**Visit note: tethered underwater camera drone**

The customer outfits inspection crews at harbours, dams and fish farms. They want a battery-powered camera drone on a tether that one person can carry to the quay, drop in and steer from above. They would take 3,000 a year, pack them with their own controller and winder, and add their own claws and samplers.

What they need:

- **Carrying:** under 5 kg in air. With the tether off, it must fit a case of 450 × 300 × 190 mm inside.
- **Depth:** 100 m, fresh or salt water, IP68. In fresh water it should hang still without thrust.
- **Moving:** in every direction, and it must turn and tilt about every axis, to look up under a hull. At least 1 m/s ahead in still water with all the tether out.
- **Seeing:** 4K video, at least 80° corner to corner under water, and 3,500 lumens of its own light. Crews take the footage home on a microSD card.
- **Dive time:** four hours. Their dives are mostly hovering with the lights low, at a mean draw of 24 W. Their chargers suit 22.2 V packs.
- **Next dive:** back in the water with a full charge within five minutes, without tools.
- **Travel:** crews fly with it, so the battery stays under 100 Wh and must pass UN 38.3.
- **Tether:** theirs is 4 mm thick and 200 m long. Crews will haul the drone out by it, so it must stand three times the drone's weight.
- **Tools:** up to 0.5 kg each. Their clamps grip 6 mm round bar.
- **Surroundings:** −10 to 45 °C, sun, salt and wet decks.

Processes and suppliers are open.

The designer's answer:

## What the dive asks for

- Pressure at 100 m is 1.0 MPa.
- Drag at 1 m/s, with the whole case section as frontal area and a drag coefficient of 1: ½ × 1000 × 1² × 0.30 × 0.19 = 29 N. Friction on 200 m of 4 mm tether adds ½ × 1000 × 0.01 × π × 0.004 × 200 = 13 N. I need about 41 N ahead.
- Energy: 24 W × 4 h = 96 Wh, just under the flying limit.
- Hauling: 3 × 4.5 kg × 9.81 = 132 N, taken as 135 N.
- Hanging still at 4.5 kg takes 4.5 litres of displacement.

## Choices that set the layout

| Question | Taken | Loses, and why |
|---|---|---|
| Thrusters of 12 N | Eight, angled 42° up or down and 32° inward | Four flat at 45° and two upright: 4 × 12 × 0.71 = 34 N ahead, and either pitch or roll is missing |
| Full charge in 5 min | Removable battery | Charging in place: 98 Wh in 5 min is 1.2 kW |
| Space between battery and hull | Flooded | Sealed: a seal opened on a wet deck at every change would guard the electronics |
| Window | Flat glass | A dome sees wider, but must be centred on the lens; flat glass meets the 80° |
| Cable entries | All in one middle ring | In the front cabin, every cable would move when it is opened |

## Eight thrusters on 24 A

Ahead, each thruster gives cos 42° × cos 32° = 0.63 of its thrust, so eight give 60 N. They would draw 8 × 3.5 = 28 A. The controller caps all loads at 24 A, which leaves at most 60 × (24/28)^⅔ = 54 N. Going ahead, half the propellers run backwards, so the blades have a symmetrical section.

Each propeller takes 0.09 N m at 5,500 rpm. The 350 rpm/V motor gives 9.55/350 × 3.5 = 0.095 N m, and its no-load speed at 22.2 V is 7,770 rpm. Direct drive therefore works.

The motor runs flooded, which saves a shaft seal. Plain PPS bushes carry the 3 mm shaft. Thrust on the washer is 12 N / 30.4 mm² = 0.39 MPa at 1.5 m/s, a PV of 0.58 against the bush's dry limit of 0.74.

## A hull thin enough to float

A 115 mm cylinder over the hull's 362 mm holds at most 3.8 litres. The outer pieces and foam in the grips must supply the rest, and the hull must be light.

- Front cabin wall, 1.6 mm: 1.0 × 57.5/1.6 = 36 MPa.
- Battery wall, 1.7 mm over about 120 mm: elastic collapse near 4.9 MPa by the short-tube formula.
- Battery lid, 4 mm, the most stressed flat wall: 0.75 × (44/4)² = 91 MPa at its rim, and about 120 MPa round the connector's hole. 6061-T6 yields at 276 MPa. The notch of that hole's keyway, over many dives, has yet to be worked out.
- Window, 4 mm toughened glass: metal backs it outside a 12 mm radius, so it sees 1.24 × (12/4)² = 11 MPa.

Static O-rings of 2.5 mm cord, squeezed 20%, seal the cabins.

## Battery, lock and card

Twelve 18650 cells, six in series and two in parallel, give 12 × 3.7 × 2.2 = 97.7 Wh at 22.2 V. They form the tail, which slides out aft. A key pin clocks it before the connector meets, and a greased O-ring on the plug's nose keeps the flooded space off the contacts.

Two spring pins hold the lid. A sprung pressure plate with an over-centre lever presses the battery home, and a slider locks the lever. The memory card sits under a screwed cap on top.

## Frames, bars and the tether's pull

Two X-shaped frames carry four thrusters each. Four 10 mm tubes with grips and four lines of 6 mm rail join them; the rails also take the tools. A tool at three times 0.5 kg puts 15 N near mid-span of the 154 mm front rail: 580 N mm over 8.2 mm³ at a cross hole is 71 MPa.

The tether loops round a post on the rear frame. Its lead to the plug is over 200 mm long and slack, so the plug is never pulled. The aft part of the pull bends the post's stem with 135 × 0.84 × 15.5 mm / 100 mm³ = 18 MPa; ASA yields near 45 MPa.

## Pieces at 3,000 a year

| Pieces | Material | Process and what it asks |
|---|---|---|
| Middle ring, cabins, battery lid | 6061-T6 | Forged blanks, turned; ring also milled; anodised. Round forms |
| Bezel, card port and cap, light bodies, reflectors, motor bases, rails | 6061-T6 | Turned and drilled; a few slots milled |
| Side rods | 6063-T6 tube | Bent at one 20 mm radius |
| Frames, grips | ASA | Moulded; 2.5 and 2 mm walls, draft, thin ribs |
| Ducts, propellers, pressure plate | PC | Moulded, two hands of duct and propeller |
| Cell holders | PC-ABS V0 | Moulded |
| Rail eyes, lever, ring clip; slider | PA6-GF30; acetal | Moulded |
| Rotor cans; shafts | Stainless 430; 316 | Turned; 430 carries the magnets' flux |
| Tray | 1050 aluminium, 3 mm | Cut and bent |
| Light straps; slider spring | Stainless 316; 304 | Cut sheet; coiled wire |
| Boards; insulators; card plug; floats | FR4; PC film; NBR; foam | Etched; die-cut; moulded; moulded |

Bought: cells, motor windings and magnets, camera, video and modem modules, LEDs, connectors, glands, seals and screws.

## Cables and heat

Ten potted glands push into plain holes and are drawn up by nuts inside, so no cable twists. Outside, the cables snap into hooks on the grips. The drive boards lie on the tray, which leads about 17 W to the wet bulkhead: 17 × 0.06/(220 × 0.000222) = 21 K along the sheet.

## Building and opening it

1. Build thrusters, lights, grips and battery as units.
2. Fit plug, glands, sockets and rail eyes to the ring.
3. Screw in the tray, plug in the leads and slide on the front cabin.
4. Add rails, frames and grips, then snap in the cables.
5. Slide in the battery and fit the lock.

For service, the front cabin comes off with no gland disturbed, once the front frame is off.

## Check against the brief

- **Case:** met, 380 × 267 × 170 mm over the tether post, in 450 × 300 × 190.
- **Mass:** met, 4.5 kg of the 5 allowed.
- **100 m, IP68:** the stresses worked out above hold, but the notch of the lid's keyway must still be worked out before release; to be tested under pressure. Only 1.4 mm of metal lies under the bezel's threads.
- **Hanging still:** estimated within 30 g in fresh water; to be tested. The rest needs a trim weight or float, which the model lacks. In the sea it floats by about 110 g (4.5 l × 25 g/l).
- **All directions and axes:** met by the layout, which has a separate pattern of thrust for each of three forces and three torques.
- **1 m/s:** to be tested. The 54 N at standstill exceeds the 41 N needed, but thrust falls with speed and in the propellers that run backwards. What is left at 1 m/s must be calculated first; if under 41 N, the propellers or the 24 A cap must change.
- **View:** met. The 152° lens behind flat glass sees 2 × asin(sin 76°/1.33) = 94°, over the 80° asked. 4K is met by the 12 MP camera and 4K encoder.
- **Light:** 4,000 lm at the LEDs; what leaves the glass is to be tested. It must be 88% to give 3,500 lm, or stronger LEDs are needed. In air the lights must dim to stay under 70 °C.
- **microSD:** met, by the holder under the top cap.
- **Four hours:** missed. At 24 W new, warm cells last 4.07 h, but cold or aged cells fall short. The flying limit allows at most 100/24 = 4.17 h, so a larger pack is no cure: before release, the customer must agree to a battery change partway through such dives. How early it must come has to be worked out from what the cells still hold when cold and aged; the model has nothing that makes up for the loss. The lights at full take 36 W alone, so bright dives are shorter.
- **22.2 V, under 100 Wh:** met, 97.7 Wh. UN 38.3 is to be tested.
- **Five-minute change:** no tools needed, but a second, charged battery is; the time is to be tested.
- **Tether haul:** the post's stem bears the bending, but its twist when the pull hangs on one arm, and ASA's strength in hot sun, aren't in that sum and must be added before release. The ferrule's grip and the path through rails and bonded eyes are to be tested.
- **Tools:** the rails hold, at 71 MPa of 276. Whether the customer's clamps fit the 4.5 mm between rail and cabin is to be asked. A heavy tool needs its own float, or thrust must carry it.
- **Temperature, sun, salt:** to be tested.

Two compromises remain. At full current the supply leads may turn the compass by up to 4°, as an estimate. The bushes wear, and their life is to be tested.

design.py (build123d, millimetres) builds the pieces and their assembly, and ends with product, the parts list, where each made piece names the folder of its shop programs. Its other words: bodies: what moves as one, the first standing still; joins: how the copies of a body hold; joints: a tree, each at 0 in the pose drawn; after: joints that move first; holds_by: the pair that keeps a setting, or hand, or load; stops: copies that meet at the end of a range; followers: pushed along until they touch; springs: their two ends; cables: drawn only; order: each copy with the way it comes from, and how far; show: about six seconds of the product at work; comes_out: pulls right out; limbs: a latch, tab or flap that bends as part of its piece; yearly: how many are made in a year; spec: the ratings, loads, sizes and flows of such a product; turn: leaves its place by turning; drives: what moves each axis; balances: it walks, flies, swims or balances. Part 1 of 4:

FILE: design.py
import math
from functools import cache

from build123d import *


# Hull and frames are drawn along Z, with Y up and Z = 0 halfway between the frames; NOSE and TAIL lay them forward and aft.
AXIS_HEIGHT = 82
NOSE = Plane((0, 0, AXIS_HEIGHT), (1, 0, 0), (0, -1, 0)).location
TAIL = Plane((0, 0, AXIS_HEIGHT), (-1, 0, 0), (0, 1, 0)).location
CORNERS = [(1, 1), (-1, -1), (-1, 1), (1, -1)]
BASE = (Align.CENTER, Align.CENTER, Align.MIN)
DRAFT, SLIGHT = 1, 0.7  # degrees on moulded walls, bosses and holes
SLOPE = math.tan(math.radians(DRAFT))
SHUT_OFF = 3  # degrees on edges along which the halves of a mould shut on each other

# End frames
WALL, EDGE_R, OPENING_R = 2.5, 3.5, 1.5
FACE_PITCH = (16, 11)
FACE_ROWS = [  # height of the face: a row for each step across, from the middle outward, and a value for each step up
    (174, 173.5, 172.5, 168.5, 159, 137.5, 108, 78, 48),
    (173.5, 173, 171, 166.5, 155.5, 132, 104, 76, 48),
    (169, 168, 164.5, 157.5, 143.5, 124, 104, 84, 64),
    (165.5, 164, 159.5, 152, 142, 130, 116, 101, 86),
    (164.5, 163.5, 160, 154, 146, 136, 123.5, 109.5, 94.5),
    (162.5, 161.5, 158.5, 154, 147.5, 139, 128, 114.5, 99),
    (159, 158, 156, 152, 146.5, 139, 129, 116.5, 101.5),
    (154.5, 154, 152, 149, 144.5, 137.5, 128, 116, 102),
    (149.5, 149, 147.5, 145, 141, 134, 124.5, 113, 100),
    (144, 143.5, 142, 139.5, 135.5, 128.5, 119, 108, 95.5),
]
LIP_PITCH = (32, 22)
LIP_ROWS = [(155, 149, 130, 102, 66), (155, 149, 131, 104, 71), (155, 150, 135.5, 113.5, 85), (150, 147, 137.5, 119.5, 92), (141, 139, 132, 115.5, 91), (128, 126, 120, 104, 82)]  # the same for the lip's back edge
LOBE = [(111.8, 0), (114, 9), (123.3, 21), (130.3, 33), (132.2, 45), (128.3, 60), (117.5, 74), (97, 81.5), (74, 77.5), (56, 66.3), (44, 56), (34, 53), (18, 58.5), (0, 61)]
LOBE_LEVEL = 135  # the outline holds at this height
RIB_T, RIB_H = 1.5, 5.5  # the ribs run along the mould's pull
RIB_ANGLES, RIB_START = (-100, -75, -50, -27, 16, 54, 78, 104, 130), 22
RIB_CENTRE, HOOP_R, HOOP_H, HOOP_ANGLES = (86, 46), 36, 4, (RIB_ANGLES[0], RIB_ANGLES[5])  # a lower rib crosses them round each duct
ARCH_R, ARCH_Z, ARCH_W, NOTCH_W = 70, (121.5, 130), 90, 80.5
ARCH_ROOT = [(-45, 52), (-35, 50.2), (-25, 52.5), (25, 52.5, -72), (35, 50.2), (45, 52)]  # where the arch ends inside the wall
CAMERA_HOLE_D = 69
VENT = [(95, 0), (102, 3.2), (107, 9), (105.8, 0)]  # tip, flank, corner and back of the three-pointed vent
COLLAR_Z, COLLAR_OUT, COLLAR_IN = (126, 165.5), (63, 61.2), (59.2, 58.5)
ANCHOR_Z = (126, 135)
ANCHOR = [(9, 58), (6, 66), (5.5, 81.5), (10.3, 81.5), (10.3, 75.5), (14.7, 75.5), (14.5, 82.5), (11.5, 86.3), (5, 88)]
ANCHOR_CORING, ANCHOR_RIB = [(2, 83.3), (10.8, 83.3), (10.8, 84.6), (4.8, 86.2), (2, 86.2)], 1.8  # in each arm, beside the stem's two pockets
CATCH_W, CATCH_Y, CATCH_Z = 12, (73, 75), (156.8, COLLAR_Z[1])  # hook for the pressure plate, with room for its tongue to rise with the lever
CATCH_LIP = 2.5  # the tongue must come so far forward to leave the hook, and only the lifted lever gives it that slack

# Rods and rails
ROD_D, ROD_WALL, ROD_Y, ROD_X, ROD_END_X = 10, 2, 43, 101, 124.5
ROD_END, ROD_SCREW_Z, ROD_SEAT_X, ROD_SOCKET_Z = 137, 133, 131.3, 127
ROD_STRAIGHT, ROD_BEND_R, ROD_BEND = 71, 20, 45
ROD_SLOT_W, ROD_SLOT_END, ROD_SLOT_ANGLE = 6.6, 135.5, 194  # each socket is open toward the duct, which passes close, and for its screw's tip
RAIL_D, RAIL_X, RAIL_Y = 6, 25.7, 59.7
RAIL_FRONT_END, RAIL_REAR_END, RAIL_FLOOR = 124.5, 130, 2.4
RAIL_BOSS_D, RAIL_BOSS_END = 10.6, 137

# Thrusters: Z is the shaft, from the middle of the duct's mouth outward
MOUTH = (77, 54, 143)
THRUST_RISE, THRUST_TOE = 42, 32
DUCT_L, DUCT_PARTING = 47, -16
DUCT_OUT = (30.4, 31.2, 28.9)  # radius at the mouth, the widest place and the tail
DUCT_BORE = (29, 27.3, 27.8)
DUCT_HOLE_R, MOUTH_HOLE = 31.6, (31.9, 19.4)
LUGS = [(112, 65.5, 116), (44.5, 52, 113)]  # where the duct's lugs meet the frame's bosses
LUG_T, BOSS_D, PILOT_D, PILOT_DEPTH = 3, 6.4, 2.4, 9
PAD_LEAN = 5  # degrees on the flanks of the pad behind each lug, where the parting steps

# Lights
LIGHT_X, LIGHT_D, LIGHT_FACE, LIGHT_SEAT, LIGHT_BACK = 70, 23, 158, 151, 143
STRAP_PITCH = 34

# Lock
HINGE_Y, HINGE_Z, HINGE_D, HINGE_PIN_L = 68.5, 161.5, 2.5, 14
HINGE_LUG_X, HINGE_LUG_W, HINGE_LUG_R, HINGE_RIB_Y = 17, 5.6, 4, (62, 62.4)
KEEPER, KEEPER_END = [(7.8, 61), (7.8, 68.8), (3.3, 68.8), (1.4, 67.3), (1.4, 66.2), (4.4, 66.2), (4.4, 61)], 151  # the slider's toe goes under it
LEVER_W, LEVER_Y, LEVER_Z, LEVER_T, CHEEK_T = 50, (64.8, 73), (141, 165.5), 2.2, 4
LEVER_CROWN, LEVER_NOTCH, LEVER_SCALLOP = 1.5, (22, 3), 3
LEVER_STOP, LEVER_STOP_Y = (145, 150, 4.6, 7.2), 68.6  # a pad that lands on the keeper, just past dead centre
ARM_PIN_Y, ARM_PIN_Z, ARM_X, ARM_NOSE = 68, 155.5, (25.4, 29.4), 149.5  # the plate's pull passes under the hinge and draws the lever shut
SLIDER_W, SLIDER_TRAVEL, BUTTON = 8, 3, 6
SPRING_D, SPRING_WIRE, SPRING_FREE = 4, 0.35, 12
PLATE_T, PLATE_FROM, PLATE_HOLE_R, PLATE_RING = 2.2, 169, 19.5, (24, 207)
PLATE_GAP, BUMPER_D, BUMPER_T, BUMPER_X = 1.3, 7, 2, 24.5  # the plate bears on the battery through two bumpers
PIP_D, PIP_Y, PIP_GAP = 4, 7, 0.15  # pips beside the bumpers keep them from being crushed, and slide on the dome as the lever rises
ARM = [(43, 186), (49, PLATE_FROM + 1), (57.5, 167.5), (63.5, 159), (64.1, ARM_NOSE), (71.9, ARM_NOSE, 3.9), (71.7, 158), (67.5, 166), (57, 176.5)]
TONGUE = [(-72.8, 152), (-70.8, 152), (-70.2, 162.5), (-34, 198.6, -38.3), (-27, 198.6), (-27, 200.6), (-34, 200.6), (-72.2, 162.5, 40.3)]  # a bow that is the lock's spring
TONGUE_W, TONGUE_ROOT_Y, WINDOW_END = 20, -30, 176
PULL_R, PULL_WIRE, PULL_BAR_Y, PULL_CENTRE_Y = 13.5, 3, -7.5, 2.5

# Grips: X outward and Y upward from the rod
GRIP_L, GRIP_HALF, GRIP_TOP, GRIP_WAIST, GRIP_EAR, GRIP_WALL = 134, 10, 17.5, -12.5, -22, 2
GRIP_EAR_Z, GRIP_CROWN_R, GRIP_SCREWS, GRIP_PEG_D, GRIP_BOSS_D = (47, 54), 9, (-60, 0, 60), 4.6, 7.6
GRIP_PEGS, GRIP_PILOT_D = GRIP_SCREWS[::2], 1.8  # pegs cross the rod only near its ends; in the middle, where it is bent most, the screw taps into its inner wall
GRIP_END_R, GRIP_SLOT, GRIP_SLOT_Y, GRIP_SLOT_Z = 1.5, (12, 3.5), (-6, 2.5), (-42, -24, 24, 42)  # the slots drain the lower grips
HOOK_Z, HOOK_LIP, HOOK_R = (57.5, 65.4), (1.5, 1.7), (2.2, 0.5)  # a cable hook at each end of a grip: where it lies, its lip's thickness and height, the radii of its bend and its edges
HOOK_FLOOR, HOOK_SLOT, FINGER_T, FINGER_L = GRIP_EAR + GRIP_WALL, 3.4, 1.6, 6.2  # the cables snap in over the lip, and a finger pinches them on the floor
FLOAT_BORE = 9.6  # the foam is squeezed on the rod

# Inside a thruster
STRUT_ANGLES, STRUT_Z = (-70, 50, 170), (-11, -2)  # the first strut is wide and hides the cable
POD_R, POD_TIP, MOTOR_PCD, SCREW_SEAT = 11, 10.5, 14.4, 3
MOTOR_HOLES = (-10, 110, 230)
CABLE_D, CABLE_Z, CORE_D, CORE_BEND_R = 3.8, -7, 1.3, 4.5  # three cores of 0.5 mm2 in a polyurethane jacket
POTTED_TO = 20  # the resin fills the cable's channel to this radius, and so caps and holds the jacket's end
BASE_Z, BASE_D, TUBE_D = (STRUT_Z[0], -15, -17.5, -32), 24, 8
STATOR_D, STATOR_L, AIR_GAP, MAGNET_T = 18.6, 14, 0.4, 1  # the can's wall behind the magnets carries all of their flux
TEETH, TOOTH_W, COIL_R = 9, 1.6, 6.9
CAN_D, CAN_Z, CAN_BOSS_D = 24.4, (-16.5, -33.35, -36.45, -39.85), 7
SHAFT_D, SHAFT_TOP, CLIP_Z = 3, -8, -9.65
WASHER_D, WASHER_T = (3.2, 7), 0.5  # a thrust washer turns with the rotor on each bush's flange
BUSH_OD, BUSH_L, BUSH_FLANGE_D, BUSH_FLANGE_T = 4.5, 5, 7.5, 0.75
PROP_R, PROP_HUB_R, PROP_TIP, PROP_PITCH, BLADE_Z, BLADE_EDGE = 26.4, 13.9, -54, 48, -27, 0.6  # at this pitch it takes the motor's 0.09 N m at 5500 rpm, and gives 12 N
BLADE = [(11, 13, 2, 0), (17, 13, 1.8, 0), (22, 11.5, 1.6, 0.8), (27.5, 8.5, 1.4, 2.4)]  # radius, width seen along the shaft, thickness, skew

# Hull
HULL_R, HULL_WALL, RING_R, RING_BORE_R, SKIRT_R = 57.5, 3, 60, 47, 52.1
RING_RECESS = (49.5, -13, 44)  # radius and ends; it makes room for the glands' nuts, and leaves over 2 mm under the wet blind threads
SEAL_R, CORD = HULL_R - HULL_WALL, 2.5
SEAL_ROOT_R, SEAL_W = SEAL_R - 0.8 * CORD, 3.3  # groove for an O-ring 104 x 2.5
RING_Z, BULKHEAD_Z, SPIGOT_END, RING_SEALS = (-38, 44), (-20, -14), 65, (53.5, 58.5)  # bulkhead and seals
BULKHEAD_RIM_R, BULKHEAD_RIM_T = 37.5, 1  # outside this radius the bulkhead's wet side is so much thicker, behind the tray's blind threads
SPIGOT_BORE_R, SPIGOT_BORE_Z, SHELL_T, SHELL_FROM = 50.5, 53.5, 1.6, 67  # past the screws and seals the walls are thin, so that the vehicle floats
CABIN_SCREW_Z, LAND_R, LAND_END = 48.5, 55, 51.2  # the bore is wider at the screws, so that their holes pass the O-rings
FLAT_R, FLAT_W, FLAT_END = 54, 28, -19.5
EDGE_BREAK = 0.3  # on the rims of the ring's flats, pockets and notch, which hands and cables meet
TOP_FLAT_W, TOP_FLAT_CORNER, SHELF_R, CARD_FLAT_END = 32, 9, 57, 10  # above and below, a shelf leads from the socket to a deeper flat
THRUSTER_GLANDS, LIGHT_GLAND, GLAND_THREAD, GLAND_TOP = (-3.5, 24.5), 24, 10, 19  # M10 x 1 penetrators
GLAND_HOLE, GLAND_STEM, GLAND_NUT_SEAT = 10.2, 8, (17, 49.7)  # each is pushed into a plain hole and drawn tight by a nut inside, on a spot face so wide and so far out
SOCKET_Z, SOCKET_TAIL_D, SOCKET_SCREWS, CARD_Z, CARD_THREAD = -7.5, 8, 22, 27, 20
SOCKET_FLANGE, SOCKET_SEAT_R, SOCKET_ROOM = (9, 4), 56, 1  # the flange's radii at its middle and its screws; it lies in a pocket of its own shape
KNOB_Z, KNOB_THREAD, KNOB_PULL, KNOB_HOLE = -31.5, 8, 4, (4.3, 3.8)  # M8 x 1 index plungers
KEY_D, KEY_L, KEY_Z = 6, 10, 32
EYE_Z, EYE_W, EYE_R, EYE_PEG_D, EYE_PEG_L = -33.5, 8, 5, 5, 5
RAIL_R, RAIL_ANGLE = math.hypot(RAIL_X, RAIL_Y), math.degrees(math.atan2(RAIL_X, RAIL_Y))
RAIL_HOLES, RAIL_HOLE_D, RAIL_THREAD_L = (98, 52, 13, -60, -108), 2.5, 10
DOME_FROM, NOSE_Z, NOSE_R, APERTURE_D = 100, 157, 35.5, 19
NOSE_T, LENS_SEAT, LENS_LEAD_IN = 8, (12, 153.5), 2.2  # a funnel leads the lens's sleeve into its seat
WINDOW_D, WINDOW_T, WINDOW_Z = 54, 4, 155.5
WINDOW_SEAL_D, WINDOW_CORD, GASKET_T, GASKET_ROOM = 49, 2, 1, 0.8
BEZEL_D, BEZEL_TOP, BEZEL_PCD, BEZEL_SEAT = 68, 167, 61, 161
PLUG_THREAD, SOCKET_THREAD, NUT_T = 20, 24, 3  # battery connector; each half is centred by its hole, keyed, and locked by a nut
PLUG_HOLE, SOCKET_HOLE, KEYWAY = PLUG_THREAD + 0.1, SOCKET_THREAD + 0.1, (3, 1)  # width and depth
PLUG_SEAL, SOCKET_SEAL, FLANGE_T, FLANGE_RIM = (25, 1.5), (29, 1.5), 2.5, 4.5  # bore and cord of each half's O-ring, which lies in its flange outside the keyway
PLUG_NOSE, SOCKET_MOUTH_D = (15.5, 9), 16  # the nose enters only when the lid's neck and key are in the ring
NOSE_SEAL, NOSE_GROOVE = (12.5, 2), (1.5, 2.7)  # bore and cord of the greased O-ring on the nose, which keeps the sea off the contacts; its groove's distance from the flange, and width
SOCKET_LEAD_IN, SOCKET_AIR = (0.8, 1.4), 3  # the mouth's cone for that O-ring, and the room ahead of the nose for the air that it shuts in
PLUS_X = -4  # the plus contact of both halves lies to starboard, the minus contact opposite
VALVE_Y, VALVE_THREAD = -30, 10  # relief valve in the battery's lid, M10 x 1
LID_Z, LID_FLANGE_Z, LID_SEAL_Z, LID_THREAD_Z, LID_THREAD = (25, 29), (38.2, 41), 43, (50, 57), 108
LID_BORE_R, POST_R, POST_ANGLES = (44, 50.6), 47.2, (50, 130, 270)
TAIL_CORNER_R, TAIL_CROWN_R, TAIL_CROWN_Z, TAIL_BOSS_R, TAIL_END = 30, 90, 202, 13, 205
BATTERY_WALL, TAIL_FLOOR_R = 1.7, 24  # the wall and the pack's place trim the vehicle level

# Cells and electronics
CELL_D, CELL_L, CELL_PITCH, PACK_Y = 18.4, 65, 20, -9  # 18650 cells
HOLDER_T, HOLDER_STOP, HOLDER_EAR, EAR_R = 18, 1.2, 3.7, 5.5  # a deep crate with boxed ears, for the 150 g shock of UN 38.3
HOLDER_WALL, HOLDER_DRAFT, POCKET_R = 1.8, 0.5, 2
HOLDER_ROOT_R, HOLDER_EDGE_R = 0.6, 1  # where walls meet a floor, inside and outside; the cells' rims clear the first
EAR_ROOTS = [(8, 6.8), (8, 6.8), (19, 14.2)]  # how far each ear, and its hollow, spreads to the crate's ribs
LEAD_HOLE_D, LEAD_OFFSET = 2, 2.5  # thin leads run beside the cells, in the pockets' corners
INSULATOR_T, INSULATOR_R, INSULATOR_HOLES = 0.5, 8, (3, 6)  # a film over the links at each end, with holes for the thin leads and for soldering
BOARD_T, GUARD_BOARD_R, POSTS = 1.6, 52, (45, 22, 60)
GUARD_Z = LID_FLANGE_Z[1] + POSTS[0]
PACK_Z = GUARD_Z + BOARD_T + POSTS[1]
CELL_Z = (PACK_Z + HOLDER_STOP, PACK_Z + HOLDER_STOP + CELL_L)
PACK_END = CELL_Z[1] + HOLDER_STOP
PACK_SEAT_R, PACK_SEAT_BLEND = POST_R + EAR_R + 0.2, 10  # each holder rides in a seat of the cabin's bore, so that the standoffs carry the pack only lengthwise
PACK_SEAT_Z = (PACK_Z + 0.4, PACK_Z + 3.4, PACK_END - PACK_SEAT_BLEND)  # the front seat's ends, and where the wall starts to curve in to the rear seat
LINK_W, LINK_T = 6, 0.3
TRAY_T, TRAY_W, TRAY_Y, TRAY_FRONT, TRAY_BEND_R = 3, 74, -18, 126, 3  # pure aluminium, which leads 17 W to the bulkhead at 30 K
TRAY_FOOT, TRAY_SCREWS = (60, 45), (40, (235, 255, 285, 305))  # width and outer radius of the foot, which lies in thermal paste; radius and angles of its screws
TRAY_WINGS = (92, 84, 112)  # width over the wings that carry the upper motor sockets, and their ends
CAMERA_PLATE, CAMERA_PITCH, CAMERA_WAY = (40, 35), 28, (10, 2)
COMPASS_BOARD, COMPASS_Y, COMPASS_SCREWS = (36, 18), 28, 27  # the compass stands over the camera, far from the heavy leads
BOARD_W, BOARD_L, BOARD_Z, BOARD_HOLES = 66, 80, 42, (57, 71)
BOARD_GAP, BOARD_RISE = 3, 18
PAD_W, PAD_T = 14, 4  # a soft pad under each power stage, squeezed to the gap
CHIP_X, PHASE_X, PHASE_PADS = 20, 29, (-14, 14)  # the power stages, and where their leads are soldered before the boards are stacked
# The boards' -Y ends lie forward: all that is plugged in the hull stands clear of the ring's mouth.
POWER_Y, POWER_PITCH, CONTROL_NOTCH = -35.5, 5, (22, 10)  # the upper drive board's plug comes up through the notch
FRONT_PLUG_X, ROW_Y, LIGHT_PLUG_X, SIGNAL_PLUG_X = 18, -26, 26, 10
DRIVE_PLUG_X, VIDEO_PLUG, COMPASS_PLUG = 12, (-17, 24), (27, 24)
MOTOR_SOCKET, MOTOR_SOCKET_X, MOTOR_SOCKET_Z, MOTOR_PLUG_L = (9.8, 8.3, 17), (41, 38), 86, 8  # on and under the tray; each takes two motors
GUARD_PADS_X, GUARD_PADS_Y, BALANCE_PLUG, THERMISTOR_PLUG, DATA_PLUG = (6, 40), -18, (31, 9), (33, -1), (-32, 26)
MODULES_Z, VIDEO_X, MODEM_X, MODULE_SCREWS = 102, 13, -23, 20
LENS_D, LENS_FRONT = 17, 154.5


def thrust_plane(sx=1, sy=1):
    """The thruster in one corner of a frame. Its Y points as nearly outward as it can."""
    rise, toe = math.radians(THRUST_RISE), math.radians(THRUST_TOE)
    shaft = Vector(-sx * math.cos(rise) * math.sin(toe), sy * math.sin(rise), math.cos(rise) * math.cos(toe))
    return Plane((sx * MOUTH[0], sy * MOUTH[1], MOUTH[2]), Vector(0, 0, 1).cross(shaft), shaft)


def corners(x, y, z=0):
    return [(sx * x, sy * y, z) for sx, sy in CORNERS]


def both_sides(half):
    return [*half, *[(-x, *rest) for x, *rest in reversed(half) if x]]


def peg(d, z0, z1, x=0, y=0, draft=0):
    """A round pin, d across at z0, that narrows by the draft toward z1."""
    place = Plane((x, y, z0), z_dir=(0, 0, z1 - z0))
    if draft:
        return Solid.make_cone(d / 2, d / 2 - abs(z1 - z0) * math.tan(math.radians(draft)), abs(z1 - z0), place)
    return Solid.make_cylinder(d / 2, abs(z1 - z0), place)


def cone(r0, r1, z0, z1, x=0, y=0):
    return Solid.make_cone(r0, r1, z1 - z0, Plane((x, y, z0)))


def pin(d, start, way, length):
    return Solid.make_cylinder(d / 2, length, Plane(start, z_dir=way))


def block(x0, x1, y0, y1, z0, z1):
    return Solid.make_box(abs(x1 - x0), abs(y1 - y0), abs(z1 - z0), Plane((min(x0, x1), min(y0, y1), min(z0, z1))))


def outline(points):
    """A closed wire through (u, v); a third number is the radius of the arc that ends there, positive if it turns left."""
    edges = []
    for a, b in zip(points, [*points[1:], points[0]]):
        p, q = Vector(*a[:2]), Vector(*b[:2])
        if len(b) == 3:
            sag = abs(b[2]) - math.sqrt(max(b[2] ** 2 - (q - p).length ** 2 / 4, 0))
            edges.append(Edge.make_three_point_arc(p, (p + q) / 2 + (q - p).normalized().cross(Vector(0, 0, 1)) * math.copysign(sag, b[2]), q))
        else:
            edges.append(Edge.make_line(p, q))
    return Wire(edges)


def turned(points):
    """The solid that a profile of (radius, z) sweeps about Z."""
    return Solid.revolve(Plane.XZ * Face(outline(points)), 360, Axis.Z)


def backward(points):
    """The same profile, run the other way."""
    return [(*p[:2], -q[2]) if len(q) == 3 else p[:2] for p, q in zip(points[::-1], [(), *points[::-1]])]


def prism(points, z0, z1, draft=0, on=Plane.XY, corner=0):
    """An outline drawn from z0 to z1 above a plane; it narrows by the draft toward z1."""
    face, way = Face(outline(points)), Vector(0, 0, abs(z1 - z0))
    if face.normal_at().Z < 0:
        face = Face(outline(backward([*points, points[0]])[1:]))
    solid = Solid.extrude(face, way)
    if draft:
        solid = solid.draft([f for f in solid.faces() if abs(f.normal_at().Z) < 0.5], Plane.XY, draft)
    if corner:
        solid = solid.fillet(corner, [e for e in solid.edges() if abs(e.tangent_at().Z) > 0.9])
    return (solid if z1 > z0 else solid.mirror(Plane.XY)).moved(on.offset(z0).location)


def band(circles):
    """The outline of a band round circles (x, y, radius), listed counterclockwise."""
    points = []
    for (x0, y0, r0), (x1, y1, r1) in zip(circles, [*circles[1:], circles[0]]):
        angle = math.atan2(y1 - y0, x1 - x0) - math.acos((r0 - r1) / math.hypot(x1 - x0, y1 - y0))
        u, v = math.cos(angle), math.sin(angle)
        points += [(x0 + r0 * u, y0 + r0 * v, r0), (x1 + r1 * u, y1 + r1 * v)]
    return points


def rectangle(x0, x1, y0, y1):
    return [(x0, y0), (x1, y0), (x1, y1), (x0, y1)]


def across(points, x0, x1):
    """An outline of (y, z) drawn along X."""
    return prism(points, x0, x1, on=Plane.YZ)


# ---------------------------------------------------------------- end frames
def surface(rows, pitch):
    """A face lofted through rows of heights, mirrored both ways."""
    wide, high = len(rows), len(rows[0])
    grid = [[Vector(i * pitch[0], j * pitch[1], rows[abs(i)][abs(j)]) for j in range(1 - high, high)] for i in range(1 - wide, wide)]
    return Shell.make_loft([Wire([Edge.make_spline(row, parameters=list(range(len(row))))]) for row in grid]).face()


@cache
def face_surface(inset=0):
    """The frames' outer face, or the surface that lies so far under it."""
    if not inset:
        return surface(FACE_ROWS, FACE_PITCH)
    lean = lambda i, j: face_point(i * FACE_PITCH[0] * 0.999, j * FACE_PITCH[1] * 0.999)[1].Z
    return surface([[z - inset / lean(i, j) for j, z in enumerate(row)] for i, row in enumerate(FACE_ROWS)], FACE_PITCH)


def under(face):
    return Solid.extrude(face, (0, 0, -160))


def face_point(x, y, inset=0):
    """The point of the face over (x, y), or of a surface so far under it, and its normal."""
    at, normal = face_surface(inset).find_intersection_points(Axis((x, y, 0), (0, 0, 1)))[0]
    return at, normal * math.copysign(1, normal.Z)


@cache
def lobes(inset=0):
    """The X-shaped outline as a drafted column."""
    upper = both_sides(LOBE)
    points = [Vector(*p) for p in upper + [(x, -y) for x, y in upper[-2:0:-1]]]
    steps = [0]
    for a, b in zip(points, points[1:] + points[:1]):
        steps.append(steps[-1] + (b - a).length)
    line = Edge.make_spline(points, periodic=True, parameters=steps)
    inward = [line.tangent_at(p).cross(Vector(0, 0, -1)) for p in points]
    rings = [[p + n * (inset + (z - LOBE_LEVEL) * SLOPE) + Vector(0, 0, z) for p, n in zip(points, inward)] for z in (85, 185)]
    return Solid.make_loft([Wire([Edge.make_spline(ring, periodic=True, parameters=steps)]) for ring in rings], ruled=True)


@cache
def frame_body(inset=0):
    """The frame as a solid, or what lies so far inside it."""
    return (lobes(inset) & under(face_surface(inset))).solid()


@cache
def behind_lip():
    """All that lies behind the frame's lip, which dips to a lug at each rod."""
    dip = [(-14, 145), (-4, ROD_SOCKET_Z + 0.5), (4, ROD_SOCKET_Z - 0.5), (16, 135), (16, 145)]
    return under(surface(LIP_ROWS, LIP_PITCH)).cut(*[across([(sy * (ROD_Y + y), z) for y, z in dip], sx * 120, sx * 150) for sx, sy in CORNERS]).solid()


def duct_hole(sx, sy):
    return peg(2 * DUCT_HOLE_R, -DUCT_L, -1).moved(thrust_plane(sx, sy).location)


def mouth_hole(sx, sy, more=0):
    """The way for the duct's mouth, which comes through the frame straight from behind."""
    place = thrust_plane(sx, sy)
    ring = lambda z: Wire([Edge.make_ellipse(*[r + more + (MOUTH[2] - z) * SLOPE * SLIGHT for r in MOUTH_HOLE], Plane((place.origin.X, place.origin.Y, z), place.x_dir, (0, 0, 1)))])
    return Solid.make_loft([ring(100), ring(170)], ruled=True)


def flank_hole(sx, sy):
    """The same for the duct's widest place."""
    place, r = thrust_plane(sx, sy), DUCT_OUT[1] + 0.35
    return prism(rectangle(-r, r, 0, 16), 120, 133, SLIGHT, Plane((place.origin.X, place.origin.Y, 0), place.x_dir, (0, 0, 1)))


def rib(angle):
    """A drafted rib under the face, from the duct's hole to the lip or the waist."""
    centre, way = Vector(RIB_CENTRE), Vector(1, 0).rotate(Axis.Z, angle)
    rim = lobes(WALL - 0.6).find_intersection_points(Axis(centre + Vector(0, 0, LOBE_LEVEL), way))
    end = min(r for at, _ in rim if (r := (at - centre).dot(way)) > 0)
    end = min(end, (centre.Y - 3) / -way.Y) if way.Y < 0 else end
    tops = [(r, face_point(*tuple(centre + way * r)[:2], WALL / 2)[0].Z) for r in [RIB_START + (end - RIB_START) * k / 4 for k in range(5)]]
    side = prism([*tops, *[(r, z - RIB_H) for r, z in tops[::-2]]], -RIB_T, RIB_T, on=Plane.XZ)
    level = tops[-2][1]
    wedge = across([(sy * (RIB_T / 2 + dz * SLOPE * SLIGHT), level + dz) for sy, dz in ((-1, -30), (1, -30), (1, 30), (-1, 30))], 0, 60)
    return (side & wedge).solid().moved(Pos(centre) * Rot(0, 0, angle))


def hoop_rib():
    """The curved rib that ties the straight ones together. It stays clear of the duct's lug."""
    half, low = lambda z: RIB_T / 2 + (z - LOBE_LEVEL - 10) * SLOPE * SLIGHT, LUGS[0][2] + 0.4
    section = Plane.XZ * Face(outline([(HOOP_R + s * half(z), z) for s, z in ((-1, low), (1, low), (1, 170), (-1, 170))]))
    ring, wall = Solid.revolve(section, HOOP_ANGLES[1] - HOOP_ANGLES[0], Axis.Z).moved(Pos(RIB_CENTRE) * Rot(0, 0, HOOP_ANGLES[0])), under(face_surface(WALL / 2))
    return ((ring & wall) - wall.moved(Pos(0, 0, -HOOP_H))).solid()


def standing(d, z, x, y=0, draft=SLIGHT, inset=WALL / 2):
    """A boss that widens from z up into the wall, where it ends along the face."""
    top, normal = face_point(x, y, inset)
    return peg(d, z, 175, x, y, -draft).split(Plane(top, z_dir=normal), Keep.BOTTOM).solid()


def four_ways(solids):
    other = [s.mirror(Plane.YZ) for s in solids]
    return [s.moved(Rot(0, 0, turn)) for s in (*solids, *other) for turn in (0, 180)]


def frame_ribs():
    """Ribs, rod sockets and the ducts' bosses."""
    slot = prism(rectangle(0, ROD_D, -ROD_SLOT_W / 2, ROD_SLOT_W / 2), ROD_SOCKET_Z - 1, ROD_SLOT_END, DRAFT).moved(Pos(ROD_END_X, ROD_Y) * Rot(0, 0, ROD_SLOT_ANGLE))
    socket = (standing(ROD_D + 3.6, ROD_SOCKET_Z, ROD_END_X, ROD_Y, inset=WALL * 0.8) - slot).solid()
    return four_ways([*map(rib, RIB_ANGLES), hoop_rib(), socket, *[standing(BOSS_D, z, x, y) for x, y, z in LUGS]])


def outer_face(frame):
    """The face that lies foremost between the camera and a light."""
    return frame.faces_intersected_by_axis(Axis((LIGHT_X - LIGHT_D, 0, 200), (0, 0, -1)))[0]


def face_rim(frame):
    return outer_face(frame).outer_wire().edges()


def opening_rims(fairing):
    """The edges round the camera and the lights."""
    return [edge for wire in outer_face(fairing).inner_wires() if abs(wire.center().Y) < 1 and abs(wire.center().X) < VENT[0][0] for edge in wire.edges()]


@cache
def frame_shell():
    """What both frames share: the ribbed shell with its lip, rod sockets and duct bosses."""
    with BuildPart() as shell:
        add(frame_body())
        add(behind_lip(), mode=Mode.SUBTRACT)
        add(frame_body(WALL), mode=Mode.SUBTRACT)
        add(frame_ribs())
        add(frame_holes(), mode=Mode.SUBTRACT)
        add([hole(*c) for hole in (mouth_hole, rod_screw_hole) for c in CORNERS], mode=Mode.SUBTRACT)
        fillet(face_rim(shell.part), EDGE_R)
    return shell.part


def rod_screw_hole(sx, sy, length=10):
    """Clearance hole and spot face for the cross screw in a rod's socket."""
    at = lambda x: (sx * x, sy * ROD_Y, ROD_SCREW_Z)
    return pin(3.4, at(ROD_END_X), (sx, 0, 0), ROD_D).fuse(pin(6.2, at(ROD_SEAT_X), (sx, 0, 0), length))


def frame_holes():
    holes = [peg(ROD_D + 0.2, ROD_END, ROD_END - 20, x, y, -SLIGHT) for x, y, _ in corners(ROD_END_X, ROD_Y)]
    holes += [peg(PILOT_D, z - 1, z + PILOT_DEPTH, sx * x, sy * y, SLIGHT) for x, y, z in LUGS for sx, sy in CORNERS]
    return holes + [duct_hole(*c) for c in CORNERS]


def rail_sockets(end):
    return [peg(RAIL_D + 0.1, end, end - 12, x, y, -SLIGHT) for x, y, _ in corners(RAIL_X, RAIL_Y)]


def rail_counterbores(end):
    profile = [(0, end), (1.7, end), (1.7, end + RAIL_FLOOR), (3, end + RAIL_FLOOR), (3.4, end + 32), (0, end + 32)]
    return [turned(profile).moved(Pos(*at)) for at in corners(RAIL_X, RAIL_Y)]


def notch(top, more=0, draft=SHUT_OFF):
    """The lip stops short of the rails, so that the hull passes."""
    half = NOTCH_W / 2 + more
    return prism(rectangle(-half, half, -110, 110), top, 90, -draft)


def arches():
    upper = (peg(2 * ARCH_R, *ARCH_Z, draft=DRAFT) & prism([(ARCH_W / 2, 80), (-ARCH_W / 2, 80), *ARCH_ROOT], 100, 140)).solid()
    return [upper.moved(Rot(0, 0, turn)) for turn in (0, 180)]


def arch_hollow():
    hollow = peg(2 * (ARCH_R - WALL), ARCH_Z[1] - WALL, 90, draft=-DRAFT)
    return hollow.fillet(WALL / 2, hollow.faces().sort_by(Axis.Z)[-1].edges()) & notch(ARCH_Z[1], draft=DRAFT)


def arch_bosses():
    return [peg(RAIL_BOSS_D - 1.4, ARCH_Z[0], ARCH_Z[1] - 2.2, x, y, -DRAFT) for x, y, _ in corners(RAIL_X, RAIL_Y)]


def camera_hole():
    return peg(CAMERA_HOLE_D, 163, 190, draft=-DRAFT)


STRAP_SCREWS = [sx * LIGHT_X + side * STRAP_PITCH / 2 for sx in (1, -1) for side in (1, -1)]


def light_mounts():
    wells = [(peg(LIGHT_D + 3.6, LIGHT_SEAT, 175, sx * LIGHT_X, 0, -15) & under(face_surface(WALL / 2))).solid() for sx in (1, -1)]
    return wells, [standing(BOSS_D, LIGHT_BACK, x) for x in STRAP_SCREWS]


def strap_holes():
    return [peg(PILOT_D, LIGHT_BACK - 1, LIGHT_BACK + 11, x, 0, SLIGHT) for x in STRAP_SCREWS]


def light_recess(sx):
    r = LIGHT_D / 2 + 0.2
    return turned([(0, LIGHT_SEAT - 1), (r - 0.1, LIGHT_SEAT - 1), (r, LIGHT_FACE - 1), (r + 6, LIGHT_FACE + 12), (0, LIGHT_FACE + 12)]).moved(Pos(sx * LIGHT_X, 0))


def vent(sx):
    tip, flank, corner, back = [Vector(sx * x, y, 140) for x, y in VENT]
    low = lambda p: Vector(p.X, -p.Y, p.Z)
    ring = [tip, tip + Vector(sx * 1.5, 1.2), flank, corner + Vector(-sx * 1.6, -0.6), corner, corner + Vector(0, -2), back]
    ring += [low(p) for p in ring[-2:0:-1]]
    return Solid.extrude(Face(Wire([Edge.make_spline(ring, periodic=True)])), (0, 0, 30))


def make_front_fairing():
    with BuildPart() as fairing:
        add(frame_shell())
        for solids in (*light_mounts(), arches()):
            add(solids)
        add(arch_hollow(), mode=Mode.SUBTRACT)
        add(arch_bosses())
        add([camera_hole(), *[hole(sx) for hole in (light_recess, vent) for sx in (1, -1)], *strap_holes(), *rail_sockets(RAIL_FRONT_END), *rail_counterbores(RAIL_FRONT_END), *[flank_hole(*c) for c in CORNERS]], mode=Mode.SUBTRACT)
        fillet(opening_rims(fairing.part), OPENING_R)
    return fairing.part


def collar_bore():
    return cone(COLLAR_IN[0] + 0.7, COLLAR_IN[1] - 0.35, COLLAR_Z[0] - 40, COLLAR_Z[1] + 20)


def hinge_lug(sx):
    y, z, r = HINGE_Y, HINGE_Z, HINGE_LUG_R
    side = [(55, COLLAR_Z[0]), (HINGE_RIB_Y[0], COLLAR_Z[0]), (HINGE_RIB_Y[1], z - r), (y, z - r), (y, z + r, r), (55, z + r - 1)]
    return across(side, -30, 30) & collar_slab(sx * HINGE_LUG_X, HINGE_LUG_W, z)


def collar_slab(x, width, knee):
    """A slab across X that is so wide at the collar's end. From the knee toward the hull it spreads faster."""
    low, top = COLLAR_Z[0] - 1, COLLAR_Z[1] + 1
    at_knee = width / 2 + (top - knee) * math.tan(math.radians(SLIGHT))
    flank = [(at_knee + (knee - low) * math.tan(math.radians(SHUT_OFF)), low), (at_knee, knee), (width / 2, top)]
    return prism([(x + u, z) for u, z in both_sides(flank)], -80, 80, on=Plane.XZ)


def catch():
    """The hook, with a ramp aft that lifts the tongue over it."""
    (inner, outer), (ledge, end) = CATCH_Y, CATCH_Z
    side = [(-60, COLLAR_Z[0]), (-63.1, COLLAR_Z[0]), (-63.5, ledge), (-inner, ledge), (-inner - 0.3, ledge - CATCH_LIP), (-inner - 0.8, ledge - CATCH_LIP), (-outer, ledge - 1), (-outer + 0.1, ledge + 2), (-66, end), (-60, end)]
    coring = prism(rectangle(WALL - CATCH_W / 2, CATCH_W / 2 - WALL, WALL - outer, -63), end + 1, ledge + WALL, DRAFT)
    return (across(side, -30, 30) & collar_slab(0, CATCH_W, ledge)) - coring


def collar():
    """The ring round the battery as a solid, with the rails' bosses, the tether's anchor and the seats of the lock."""
    with BuildPart() as ring:
        add(prism(both_sides(ANCHOR), *ANCHOR_Z, DRAFT, corner=1.8))
        for sx in (1, -1):
            add(prism(rectangle(sx * ANCHOR_RIB / 2, sx * 3.7, 65, ANCHOR_CORING[-1][1]), ANCHOR_Z[1] + 1, ANCHOR_Z[0] + 2, DRAFT), mode=Mode.SUBTRACT)
            add(prism([(sx * x, y) for x, y in ANCHOR_CORING], ANCHOR_Z[1] + 1, ANCHOR_Z[1] - 3, DRAFT), mode=Mode.SUBTRACT)
        add([cone(*COLLAR_OUT, *COLLAR_Z), *[peg(RAIL_BOSS_D, COLLAR_Z[0], RAIL_BOSS_END, x, y, DRAFT) for x, y, _ in corners(RAIL_X, RAIL_Y)]])
        add([hinge_lug(1), hinge_lug(-1), prism(KEEPER, COLLAR_Z[0], KEEPER_END, SLIGHT), catch()])
    return ring.part.solid()


def make_rear_frame():
    ring = collar().cut(under(face_surface(WALL / 2)), *[mouth_hole(*c, 0.05) for c in CORNERS])
    with BuildPart() as frame:
        add(frame_shell())
        add(notch(COLLAR_Z[0]), mode=Mode.SUBTRACT)
        add(ring)
        add([collar_bore(), *rail_sockets(RAIL_REAR_END), *rail_counterbores(RAIL_REAR_END), *[flank_hole(*c) for c in CORNERS]], mode=Mode.SUBTRACT)
        add(pin(HINGE_D + 0.2, (-25, HINGE_Y, HINGE_Z), (1, 0, 0), 50), mode=Mode.SUBTRACT)
    return frame.part


# ---------------------------------------------------------------- thrusters
def polar(r, angle, z=0):
    return (r * math.cos(math.radians(angle)), r * math.sin(math.radians(angle)), z)


def lug_plane(x, y, z):
    """A lug's seat on its boss, as the duct sees it."""
    duct = thrust_plane()
    at = duct.to_local_coords(Vector(x, y, z))
    return Plane(at, (1, 0, 0), duct.to_local_coords(Vector(x, y, z + 1)) - at)


def lug_column(seat, more=0, draft=SLIGHT):
    """The outline of a lug, drawn along the duct with draft."""
    middle = seat.from_local_coords((0, 0, -LUG_T / 2))
    reach, r = math.hypot(middle.X, middle.Y), 4.6 + more
    ear = [(29.3, -r - 0.8), (reach, -r), (reach, r, r), (29.3, r + 0.8)]
    return prism(ear, -42, 8, draft).moved(Rot(0, 0, math.degrees(math.atan2(middle.Y, middle.X))))


def over_lug(seat):
    """The room from a lug's back toward the mouth, widening that way. A pad of this width fills the duct's taper."""
    return lug_column(seat, 0.3, -PAD_LEAN).split(seat.offset(-LUG_T), Keep.TOP) - peg(2 * DUCT_OUT[2], -DUCT_L, 10)


def cable_channel(end):
    low = STRUT_Z[0]
    return across([(-2.2, low - 1), (2.2, low - 1), (2.05, CABLE_Z), (-2.05, CABLE_Z, 2.05)], 5.2, end)


def pod_hollows():
    """The cable's channel, room for the shaft's end, and corings."""
    low = STRUT_Z[0]
    return [cable_channel(DUCT_BORE[1] - 0.4).moved(Rot(0, 0, STRUT_ANGLES[0])), peg(BUSH_FLANGE_D + 0.2, low, SHAFT_TOP + 1, draft=DRAFT), turned([(0, low), (3, low), (2.8, 4), (0.8, POD_TIP - 2.5), (0, POD_TIP - 2.5)]),
            *[peg(3.6, low, 0.5, *polar(6.7, angle)[:2], DRAFT) for angle in STRUT_ANGLES]]


def duct_holes():
    """The lugs' screw holes and the cable's port, as diameter, start, direction and length."""
    seats = [lug_plane(*lug) for lug in LUGS]
    return [*[(3.2, seat.origin + seat.z_dir * 0.5, -seat.z_dir, LUG_T + 2) for seat in seats], (CABLE_D + 0.2, Vector(polar(DUCT_OUT[1] + 0.5, STRUT_ANGLES[0], CABLE_Z)), Vector(polar(-1, STRUT_ANGLES[0])), 7)]


@cache
def moulded_duct():
    low, high = STRUT_Z
    ring = [(DUCT_OUT[0], 0), (DUCT_BORE[0], 0), (DUCT_BORE[1], low, 60), (DUCT_BORE[2], -DUCT_L), (DUCT_OUT[2], -DUCT_L), (DUCT_OUT[1], DUCT_PARTING, 330)]
    pod = [(0, low), (POD_R, low), (POD_R - 0.3, -2), (1.2, POD_TIP, 24), (0, POD_TIP)]
    thin = [(-1.1, low), (1.1, low), (0.7, high - 1), (-0.7, high - 1)]
    wide = [(-3.7, low), (3.7, low), (3.3, high - 1.5), (-3.3, high - 1.5, 4.4)]
    seat = low + SCREW_SEAT
    with BuildPart() as duct:
        add([turned(ring), turned(pod)])
        add([across(thin if k else wide, POD_R - 3, DUCT_BORE[0] + 0.3).moved(Rot(0, 0, angle)) for k, angle in enumerate(STRUT_ANGLES)])
        for lug in LUGS:
            on = lug_plane(*lug)
            add(lug_column(on) & block(-30, 30, -30, 30, -LUG_T, 0).moved(on.location))
            add(over_lug(on) & cone(DUCT_OUT[1] + 0.4, DUCT_OUT[1] + 0.1, -42, DUCT_PARTING + 0.5))
        add(pod_hollows(), mode=Mode.SUBTRACT)
        for angle in MOTOR_HOLES:
            x, y, _ = polar(MOTOR_PCD / 2, angle)
            add([peg(2.3, low, seat, x, y), peg(4.2, seat, POD_TIP, x, y, -SLIGHT)], mode=Mode.SUBTRACT)
    return duct.part


@cache
def make_duct():
    with BuildPart() as duct:
        add(moulded_duct())
        add([pin(*hole) for hole in duct_holes()], mode=Mode.SUBTRACT)
    return duct.part


def make_mirrored_duct():
    with BuildPart() as duct:
        add(mirror(make_duct(), Plane.YZ, mode=Mode.PRIVATE))
    return duct.part


def blade_section(r, width, thick, skew):
    """The plane across a blade at one radius, with X along the chord, and the chord's length."""
    angle = math.atan2(PROP_PITCH, 2 * math.pi * r)
    return Plane((r, skew, BLADE_Z), (0, math.cos(angle), math.sin(angle)), (1, 0, 0)), width / math.cos(angle)


def hub_hollows():
    """Room for the rotor, and corings."""
    mouth, _, floor, boss = CAN_Z
    room = [(0, mouth), (CAN_D / 2 + 0.35, mouth), (CAN_D / 2 + 0.1, floor), (CAN_BOSS_D / 2 + 0.1, floor), (CAN_BOSS_D / 2 + 0.05, boss - 0.5), (2.8, boss - 0.5), (2.6, PROP_TIP + 3.5), (0, PROP_TIP + 3.5)]
    return [turned(room), *[peg(5, floor, floor - 8, *polar(7.3, angle + 60)[:2], 9) for angle in MOTOR_HOLES]]


@cache
def make_propeller():
    mouth, _, floor, _ = CAN_Z
    hub = [(PROP_HUB_R - 0.13, mouth), (0, mouth), (0, PROP_TIP), (1.2, PROP_TIP), (PROP_HUB_R - 0.12, floor + 1, 30), (PROP_HUB_R, BLADE_Z)]
    sections = []
    for row in BLADE:
        plane, chord = blade_section(*row)
        c, e, sag = chord / 2, BLADE_EDGE / 2, (row[2] - BLADE_EDGE) / 2
        r = (c * c + sag * sag) / (2 * sag)
        sections.append(outline([(-c, -e), (c, -e, r), (c, e), (-c, e, r)]).moved(plane.location))
    blade = (Solid.make_loft(sections) & peg(2 * PROP_R, -45, -10)).cut(peg(2 * PROP_HUB_R - 1.4, -45, -10)).solid()
    with BuildPart() as propeller:
        add(turned(hub))
        add(hub_hollows(), mode=Mode.SUBTRACT)
        with PolarLocations(0, 3):
            add(blade)
        for angle in MOTOR_HOLES:
            x, y, _ = polar(MOTOR_PCD / 2, angle)
            add([peg(2.3, floor, floor - SCREW_SEAT, x, y), peg(4.2, floor - SCREW_SEAT, PROP_TIP, x, y, -SLIGHT)], mode=Mode.SUBTRACT)
    return propeller.part


def make_mirrored_propeller():
    with BuildPart() as propeller:
        add(mirror(make_propeller(), Plane.XZ, mode=Mode.PRIVATE))
    return propeller.part


BASE_OUTSIDE = [(BASE_D / 2 - 1, BASE_Z[0]), (BASE_D / 2, BASE_Z[0] - 2), (BASE_D / 2, BASE_Z[1]), (5, BASE_Z[1]), (5, BASE_Z[2]), (TUBE_D / 2 - 0.03, BASE_Z[2]), (TUBE_D / 2 - 0.03, BASE_Z[3] + 0.4), (TUBE_D / 2 - 0.43, BASE_Z[3])]
BASE_CABLE_R, BASE_CABLE_D = 7.6, 4


def make_motor_base():
    with BuildPart() as base:
        add(turned([(BUSH_OD / 2, BASE_Z[0]), *BASE_OUTSIDE, (BUSH_OD / 2, BASE_Z[3])]))
        with Locations((0, 0, BASE_Z[0])):
            with PolarLocations(MOTOR_PCD / 2, 3, 60):
                Hole(1, BASE_Z[0] - BASE_Z[1])
            with Locations((BASE_CABLE_R, 0)):
                Hole(BASE_CABLE_D / 2, BASE_Z[0] - BASE_Z[1])
    return base.part


JACKET_END, CORE_BEND_Z = BASE_CABLE_R + CORE_BEND_R, CABLE_Z - CORE_BEND_R


def make_motor_potting():
    """Resin in the cable's channel and the base's hole, round the jacket's end and the three cores."""
    with BuildPart() as resin:
        add([cable_channel(POTTED_TO).split(Plane.XY.offset(BASE_Z[0]), Keep.TOP), peg(BASE_CABLE_D, *BASE_Z[:2], BASE_CABLE_R)])
        with BuildLine(Plane.XZ) as path:
            lead = Line((BASE_CABLE_R, BASE_Z[1]), (BASE_CABLE_R, CORE_BEND_Z))
            JernArc(lead @ 1, lead % 1, CORE_BEND_R, -90)
        with BuildSketch(Plane((BASE_CABLE_R, 0, BASE_Z[1]))):
            Circle(1.15 * CORE_D)
        sweep(path=path.line, mode=Mode.SUBTRACT)
        add(pin(CABLE_D, (JACKET_END, 0, CABLE_Z), (1, 0, 0), POTTED_TO), mode=Mode.SUBTRACT)
    return resin.part


CAN_BORE_R, MAGNET_STOP = STATOR_D / 2 + AIR_GAP + MAGNET_T + 0.08, BASE_Z[2] - STATOR_L  # the bore has room for its epoxy coat and the bond
CAN_OUTSIDE = [(CAN_D / 2, CAN_Z[0]), (CAN_D / 2, CAN_Z[2] + 0.4), (CAN_D / 2 - 0.4, CAN_Z[2]), (CAN_BOSS_D / 2 - 0.03, CAN_Z[2]), (CAN_BOSS_D / 2 - 0.03, CAN_Z[3] + 0.4), (CAN_BOSS_D / 2 - 0.43, CAN_Z[3])]

CAN_INSIDE = [(CAN_BORE_R + 0.3, CAN_Z[0]), (CAN_BORE_R, CAN_Z[0] - 0.3), (CAN_BORE_R, MAGNET_STOP), (CAN_BORE_R - 0.5, MAGNET_STOP), (CAN_BORE_R - 0.5, CAN_Z[1]),
              (SHAFT_D / 2 + 0.3, CAN_Z[1]), (SHAFT_D / 2, CAN_Z[1] - 0.3)]


def make_rotor_can():
    with BuildPart() as can:
        add(turned([*CAN_OUTSIDE, (SHAFT_D / 2, CAN_Z[3]), *CAN_INSIDE[::-1]]))
        with Locations((0, 0, CAN_Z[1])), PolarLocations(MOTOR_PCD / 2, 3):
            Hole(1, CAN_Z[1] - CAN_Z[2])
    return can.part


JOURNAL_R, PRESS_R = SHAFT_D / 2 - 0.02, SHAFT_D / 2 + 0.04  # the knurled end is pressed down to the anvil, flush with the can's boss
SHAFT_OUTSIDE = [(JOURNAL_R - 0.3, SHAFT_TOP), (JOURNAL_R, SHAFT_TOP - 0.3), (JOURNAL_R, CAN_Z[1] - 0.1), (PRESS_R, CAN_Z[1] - 0.4), (PRESS_R, CAN_Z[3] + 0.3), (PRESS_R - 0.3, CAN_Z[3])]
CLIP_GROOVE = (2.3, CLIP_Z, CLIP_Z + 0.65)  # DIN 6799 size 2.3


def groove(root, rim, z0, z1):
    return turned(rectangle(root, rim, z0, z1))


def make_motor_shaft():
    with BuildPart() as shaft:
        add(turned([(0, SHAFT_TOP), *SHAFT_OUTSIDE, (0, CAN_Z[3])]))
        add(groove(CLIP_GROOVE[0] / 2, 3, *CLIP_GROOVE[1:]), mode=Mode.SUBTRACT)
    return shaft.part


def make_stator():
    with BuildPart() as stator:
        with BuildSketch(Plane.XY.offset(BASE_Z[2])):
            Circle(STATOR_D / 2)
            Circle(STATOR_D / 2 - 0.7, mode=Mode.SUBTRACT)
            with PolarLocations(STATOR_D / 2, TEETH, 180 / TEETH):
                Rectangle(3, 1.2, mode=Mode.SUBTRACT)
            with PolarLocations(COIL_R, TEETH):
                Rectangle(4, TOOTH_W)
            Circle(5.2)
            Circle(TUBE_D / 2, mode=Mode.SUBTRACT)
        extrude(amount=-STATOR_L)
    return stator.part


def make_windings():
    """A coil round each tooth, and the ring that links them."""
    with BuildPart() as windings:
        with BuildSketch(*[Plane(polar(COIL_R, angle, BASE_Z[2] - STATOR_L / 2), polar(1, angle + 90), polar(1, angle)) for angle in range(0, 360, 360 // TEETH)]):
            RectangleRounded(3.8, STATOR_L + 2.4, 1.2)
            Rectangle(TOOTH_W, STATOR_L, mode=Mode.SUBTRACT)
        extrude(amount=1.4, both=True)
        add(groove(COIL_R - 1, COIL_R + 0.5, BASE_Z[2] + 0.4, BASE_Z[2] + 1.6))
    return windings.part


def make_magnet_ring():
    with BuildPart() as ring:
        add(groove(STATOR_D / 2 + AIR_GAP, STATOR_D / 2 + AIR_GAP + MAGNET_T, BASE_Z[2] - STATOR_L, BASE_Z[2]))
    return ring.part


def make_bush():
    bore, body, flange = SHAFT_D / 2, BUSH_OD / 2, BUSH_FLANGE_D / 2
    end = BUSH_FLANGE_T - BUSH_L
    with BuildPart() as bush:
        add(turned([(bore, end), (body - 0.3, end), (body, end + 0.5), (body, 0), (flange, 0), (flange, BUSH_FLANGE_T), (bore, BUSH_FLANGE_T)]))
    return bush.part


def make_clip():
    with BuildPart() as clip:
        Cylinder(3, 0.6, align=BASE)
        Cylinder(CLIP_GROOVE[0] / 2, 2, mode=Mode.SUBTRACT)
        with Locations((2, 0, 0)):
            Box(4, 1.94, 2, mode=Mode.SUBTRACT)
    return clip.part


# ---------------------------------------------------------------- rods, grips and rails
ROD_SLANT = (ROD_END_X - ROD_X - 2 * ROD_BEND_R * (1 - math.cos(math.radians(ROD_BEND)))) / math.sin(math.radians(ROD_BEND))
ROD_TAIL = ROD_END - ROD_STRAIGHT - 2 * ROD_BEND_R * math.sin(math.radians(ROD_BEND)) - ROD_SLANT * math.cos(math.radians(ROD_BEND))


def make_side_rod():
    offset = ROD_END_X - ROD_X
    with BuildPart() as rod:
        with BuildLine(Plane.XZ) as path:
            last = Line((offset, -ROD_END), (offset, ROD_TAIL - ROD_END))
            for turn, straight in ((1, ROD_SLANT), (-1, 2 * ROD_STRAIGHT), (-1, ROD_SLANT), (1, ROD_TAIL)):
                bend = JernArc(last @ 1, last % 1, ROD_BEND_R, turn * ROD_BEND)
                last = Line(bend @ 1, bend @ 1 + (bend % 1) * straight)
        with BuildSketch(Plane((offset, 0, -ROD_END))):
            Circle(ROD_D / 2)
            Circle(ROD_D / 2 - ROD_WALL, mode=Mode.SUBTRACT)
        sweep(path=path.line)
        add([pin(GRIP_PEG_D + 0.2, (-8, 0, z), (1, 0, 0), 16) for z in GRIP_PEGS], mode=Mode.SUBTRACT)
        add(pin(GRIP_PILOT_D, (0, 0, GRIP_SCREWS[1]), (-1, 0, 0), ROD_D), mode=Mode.SUBTRACT)
        add([pin(3, (offset - 8, 0, s * ROD_SCREW_Z), (1, 0, 0), 16) for s in (1, -1)], mode=Mode.SUBTRACT)
    return rod.part


def grip_body(side, inset=0):
    """Half a grip as a solid, or its hollow. Only the outer half has ears."""
    end, top, waist, ear = GRIP_L / 2 - inset, GRIP_TOP - inset, GRIP_WAIST + inset, GRIP_EAR + inset
    lower = [(ear, end), (ear, GRIP_EAR_Z[1] + inset / 2), (waist, GRIP_EAR_Z[0] + inset / 2)] if side > 0 else [(waist, end)]
    with BuildPart() as half:
        add(prism([(top, -end), (top, end), *lower, *[(y, -z) for y, z in lower[::-1]]], 0, side * (GRIP_HALF - inset), 1.5, Plane.YZ))
        if side > 0:
            fillet([e for e in half.edges() if abs(e.tangent_at().X) > 0.9 and abs(e.center().Z) < end - 3], 6)
        rim = half.faces().sort_by(Axis.X)[-1 if side > 0 else 0].edges()
        fillet([e for e in rim if e.center().Y < 0 and abs(e.center().Z) < end - 1], 4.5 - inset)
        fillet(max(half.edges().filter_by(Axis.Z), key=lambda e: e.center().Y + side * e.center().X), GRIP_CROWN_R - inset)
        if not inset:
            fillet([e for face in half.faces().sort_by(Axis.Z)[::len(half.faces()) - 1] for e in face.edges() if abs(e.center().X) > 0.1], GRIP_END_R)
    return half.part


def make_foam_float():
    """Rigid closed-cell foam, good for 15 bar, that fills half a grip."""
    slot = GRIP_BOSS_D / 2 + 0.2
    with BuildPart() as foam:
        add(grip_body(-1, GRIP_WALL + 0.1))
        add([prism(rectangle(-slot, slot, s * (GRIP_SCREWS[-1] - slot), s * GRIP_L), 0, -GRIP_HALF, -DRAFT, Plane.YZ) for s in (1, -1)], mode=Mode.SUBTRACT)
        add([peg(FLOAT_BORE, -GRIP_L, GRIP_L), peg(GRIP_BOSS_D + 0.1, 0, -GRIP_HALF, draft=-DRAFT).moved(Plane.YZ.location)], mode=Mode.SUBTRACT)
    return foam.part


def hook_channel(end):
    """The cables' room behind a hook's lip, out to an end."""
    return block(HOOK_LIP[0] - GRIP_HALF, 0, HOOK_FLOOR, HOOK_FLOOR + HOOK_LIP[1], HOOK_Z[0], end)


def cable_hook():
    """The hook and its finger, which both grow out of the grip's ear."""
    lip_top, finger, root = HOOK_FLOOR + HOOK_LIP[1], HOOK_FLOOR + HOOK_SLOT, GRIP_HALF - GRIP_WALL / 2
    slab = lambda y0, y1, x, draft=DRAFT: prism(rectangle(y0, y1, *HOOK_Z), 0, x, draft, Plane.YZ)
    with BuildPart() as hook:
        add([slab(HOOK_FLOOR - GRIP_WALL / 2, lip_top, root, -DRAFT), slab(finger, finger + FINGER_T, root, -DRAFT)])
        add(grip_body(1, GRIP_WALL / 2), mode=Mode.INTERSECT)
        add([slab(GRIP_EAR + 0.05, lip_top, -GRIP_HALF), slab(finger, finger + FINGER_T, -FINGER_L)])
        fillet(hook.edges().filter_by(Axis.Z).group_by(Axis.X)[0].sort_by(Axis.Y)[0], HOOK_R[0])
        fillet([e for e in hook.edges().filter_by(Axis.Z) if e.center().X < -1 and e.center().Y > lip_top - HOOK_R[1]], HOOK_R[1])
        add(hook_channel(HOOK_Z[1]), mode=Mode.SUBTRACT)
    return hook.part


def make_outer_grip():
    with BuildPart() as grip:
        add(grip_body(1))
        add(grip_body(1, GRIP_WALL), mode=Mode.SUBTRACT)
        add(peg(ROD_D + 0.1, -GRIP_L, GRIP_L), mode=Mode.SUBTRACT)
        add([cable_hook(), cable_hook().mirror(Plane.XY)])
        for z in GRIP_PEGS:  # pegs through the rod
            on = Plane.YZ.shift_origin((0, 0, z)).location
            add(peg(GRIP_PEG_D, GRIP_HALF - 1, -ROD_D / 2 - 0.05, draft=SLIGHT).moved(on))
            add(peg(1.9, -6, 7.8, draft=SLIGHT).moved(on), mode=Mode.SUBTRACT)
    return grip.part


def make_inner_grip():
    seat = 2.4 - GRIP_HALF
    with BuildPart() as grip:
        add(grip_body(-1))
        add(grip_body(-1, GRIP_WALL), mode=Mode.SUBTRACT)
        add(peg(ROD_D + 0.1, -GRIP_L, GRIP_L), mode=Mode.SUBTRACT)
        for z in GRIP_SCREWS:
            on = Plane.YZ.shift_origin((0, 0, z)).location
            add(peg(GRIP_BOSS_D, 1 - GRIP_HALF, -ROD_D / 2 - 0.05, draft=DRAFT).moved(on))
            add([peg(2.4, -GRIP_HALF, 0).moved(on), peg(4.7, seat, -GRIP_HALF, draft=-DRAFT).moved(on)], mode=Mode.SUBTRACT)
    return grip.part


def grip_slots():
    long, wide = GRIP_SLOT
    return [prism(rectangle(y - wide / 2, y + wide / 2, z - long / 2, z + long / 2), -GRIP_HALF - 0.5, GRIP_WALL + 0.5 - GRIP_HALF, 2 * DRAFT, Plane.YZ, 0.8) for y in GRIP_SLOT_Y for z in GRIP_SLOT_Z]


def make_slotted_grip():
    with BuildPart() as grip:
        add(make_inner_grip())
        add(grip_slots(), mode=Mode.SUBTRACT)
    return grip.part


FRONT_RAIL, REAR_RAIL = (EYE_Z + EYE_W / 2, RAIL_FRONT_END), (-RAIL_REAR_END, EYE_Z - EYE_W / 2)


def blind(d, depth, at, way, thread=0):
    """A drilled hole with its point; a tapped one is drawn at the thread's size as deep as the thread goes."""
    profile = [(0, 0), (d / 2, 0), (d / 2, depth), (0, depth + d / 2 * math.tan(math.radians(20)))]
    hole = turned(profile)
    if thread:
        hole = hole.fuse(peg(thread[0], 0, thread[1]))
    return hole.moved(Plane(at, z_dir=way).location)
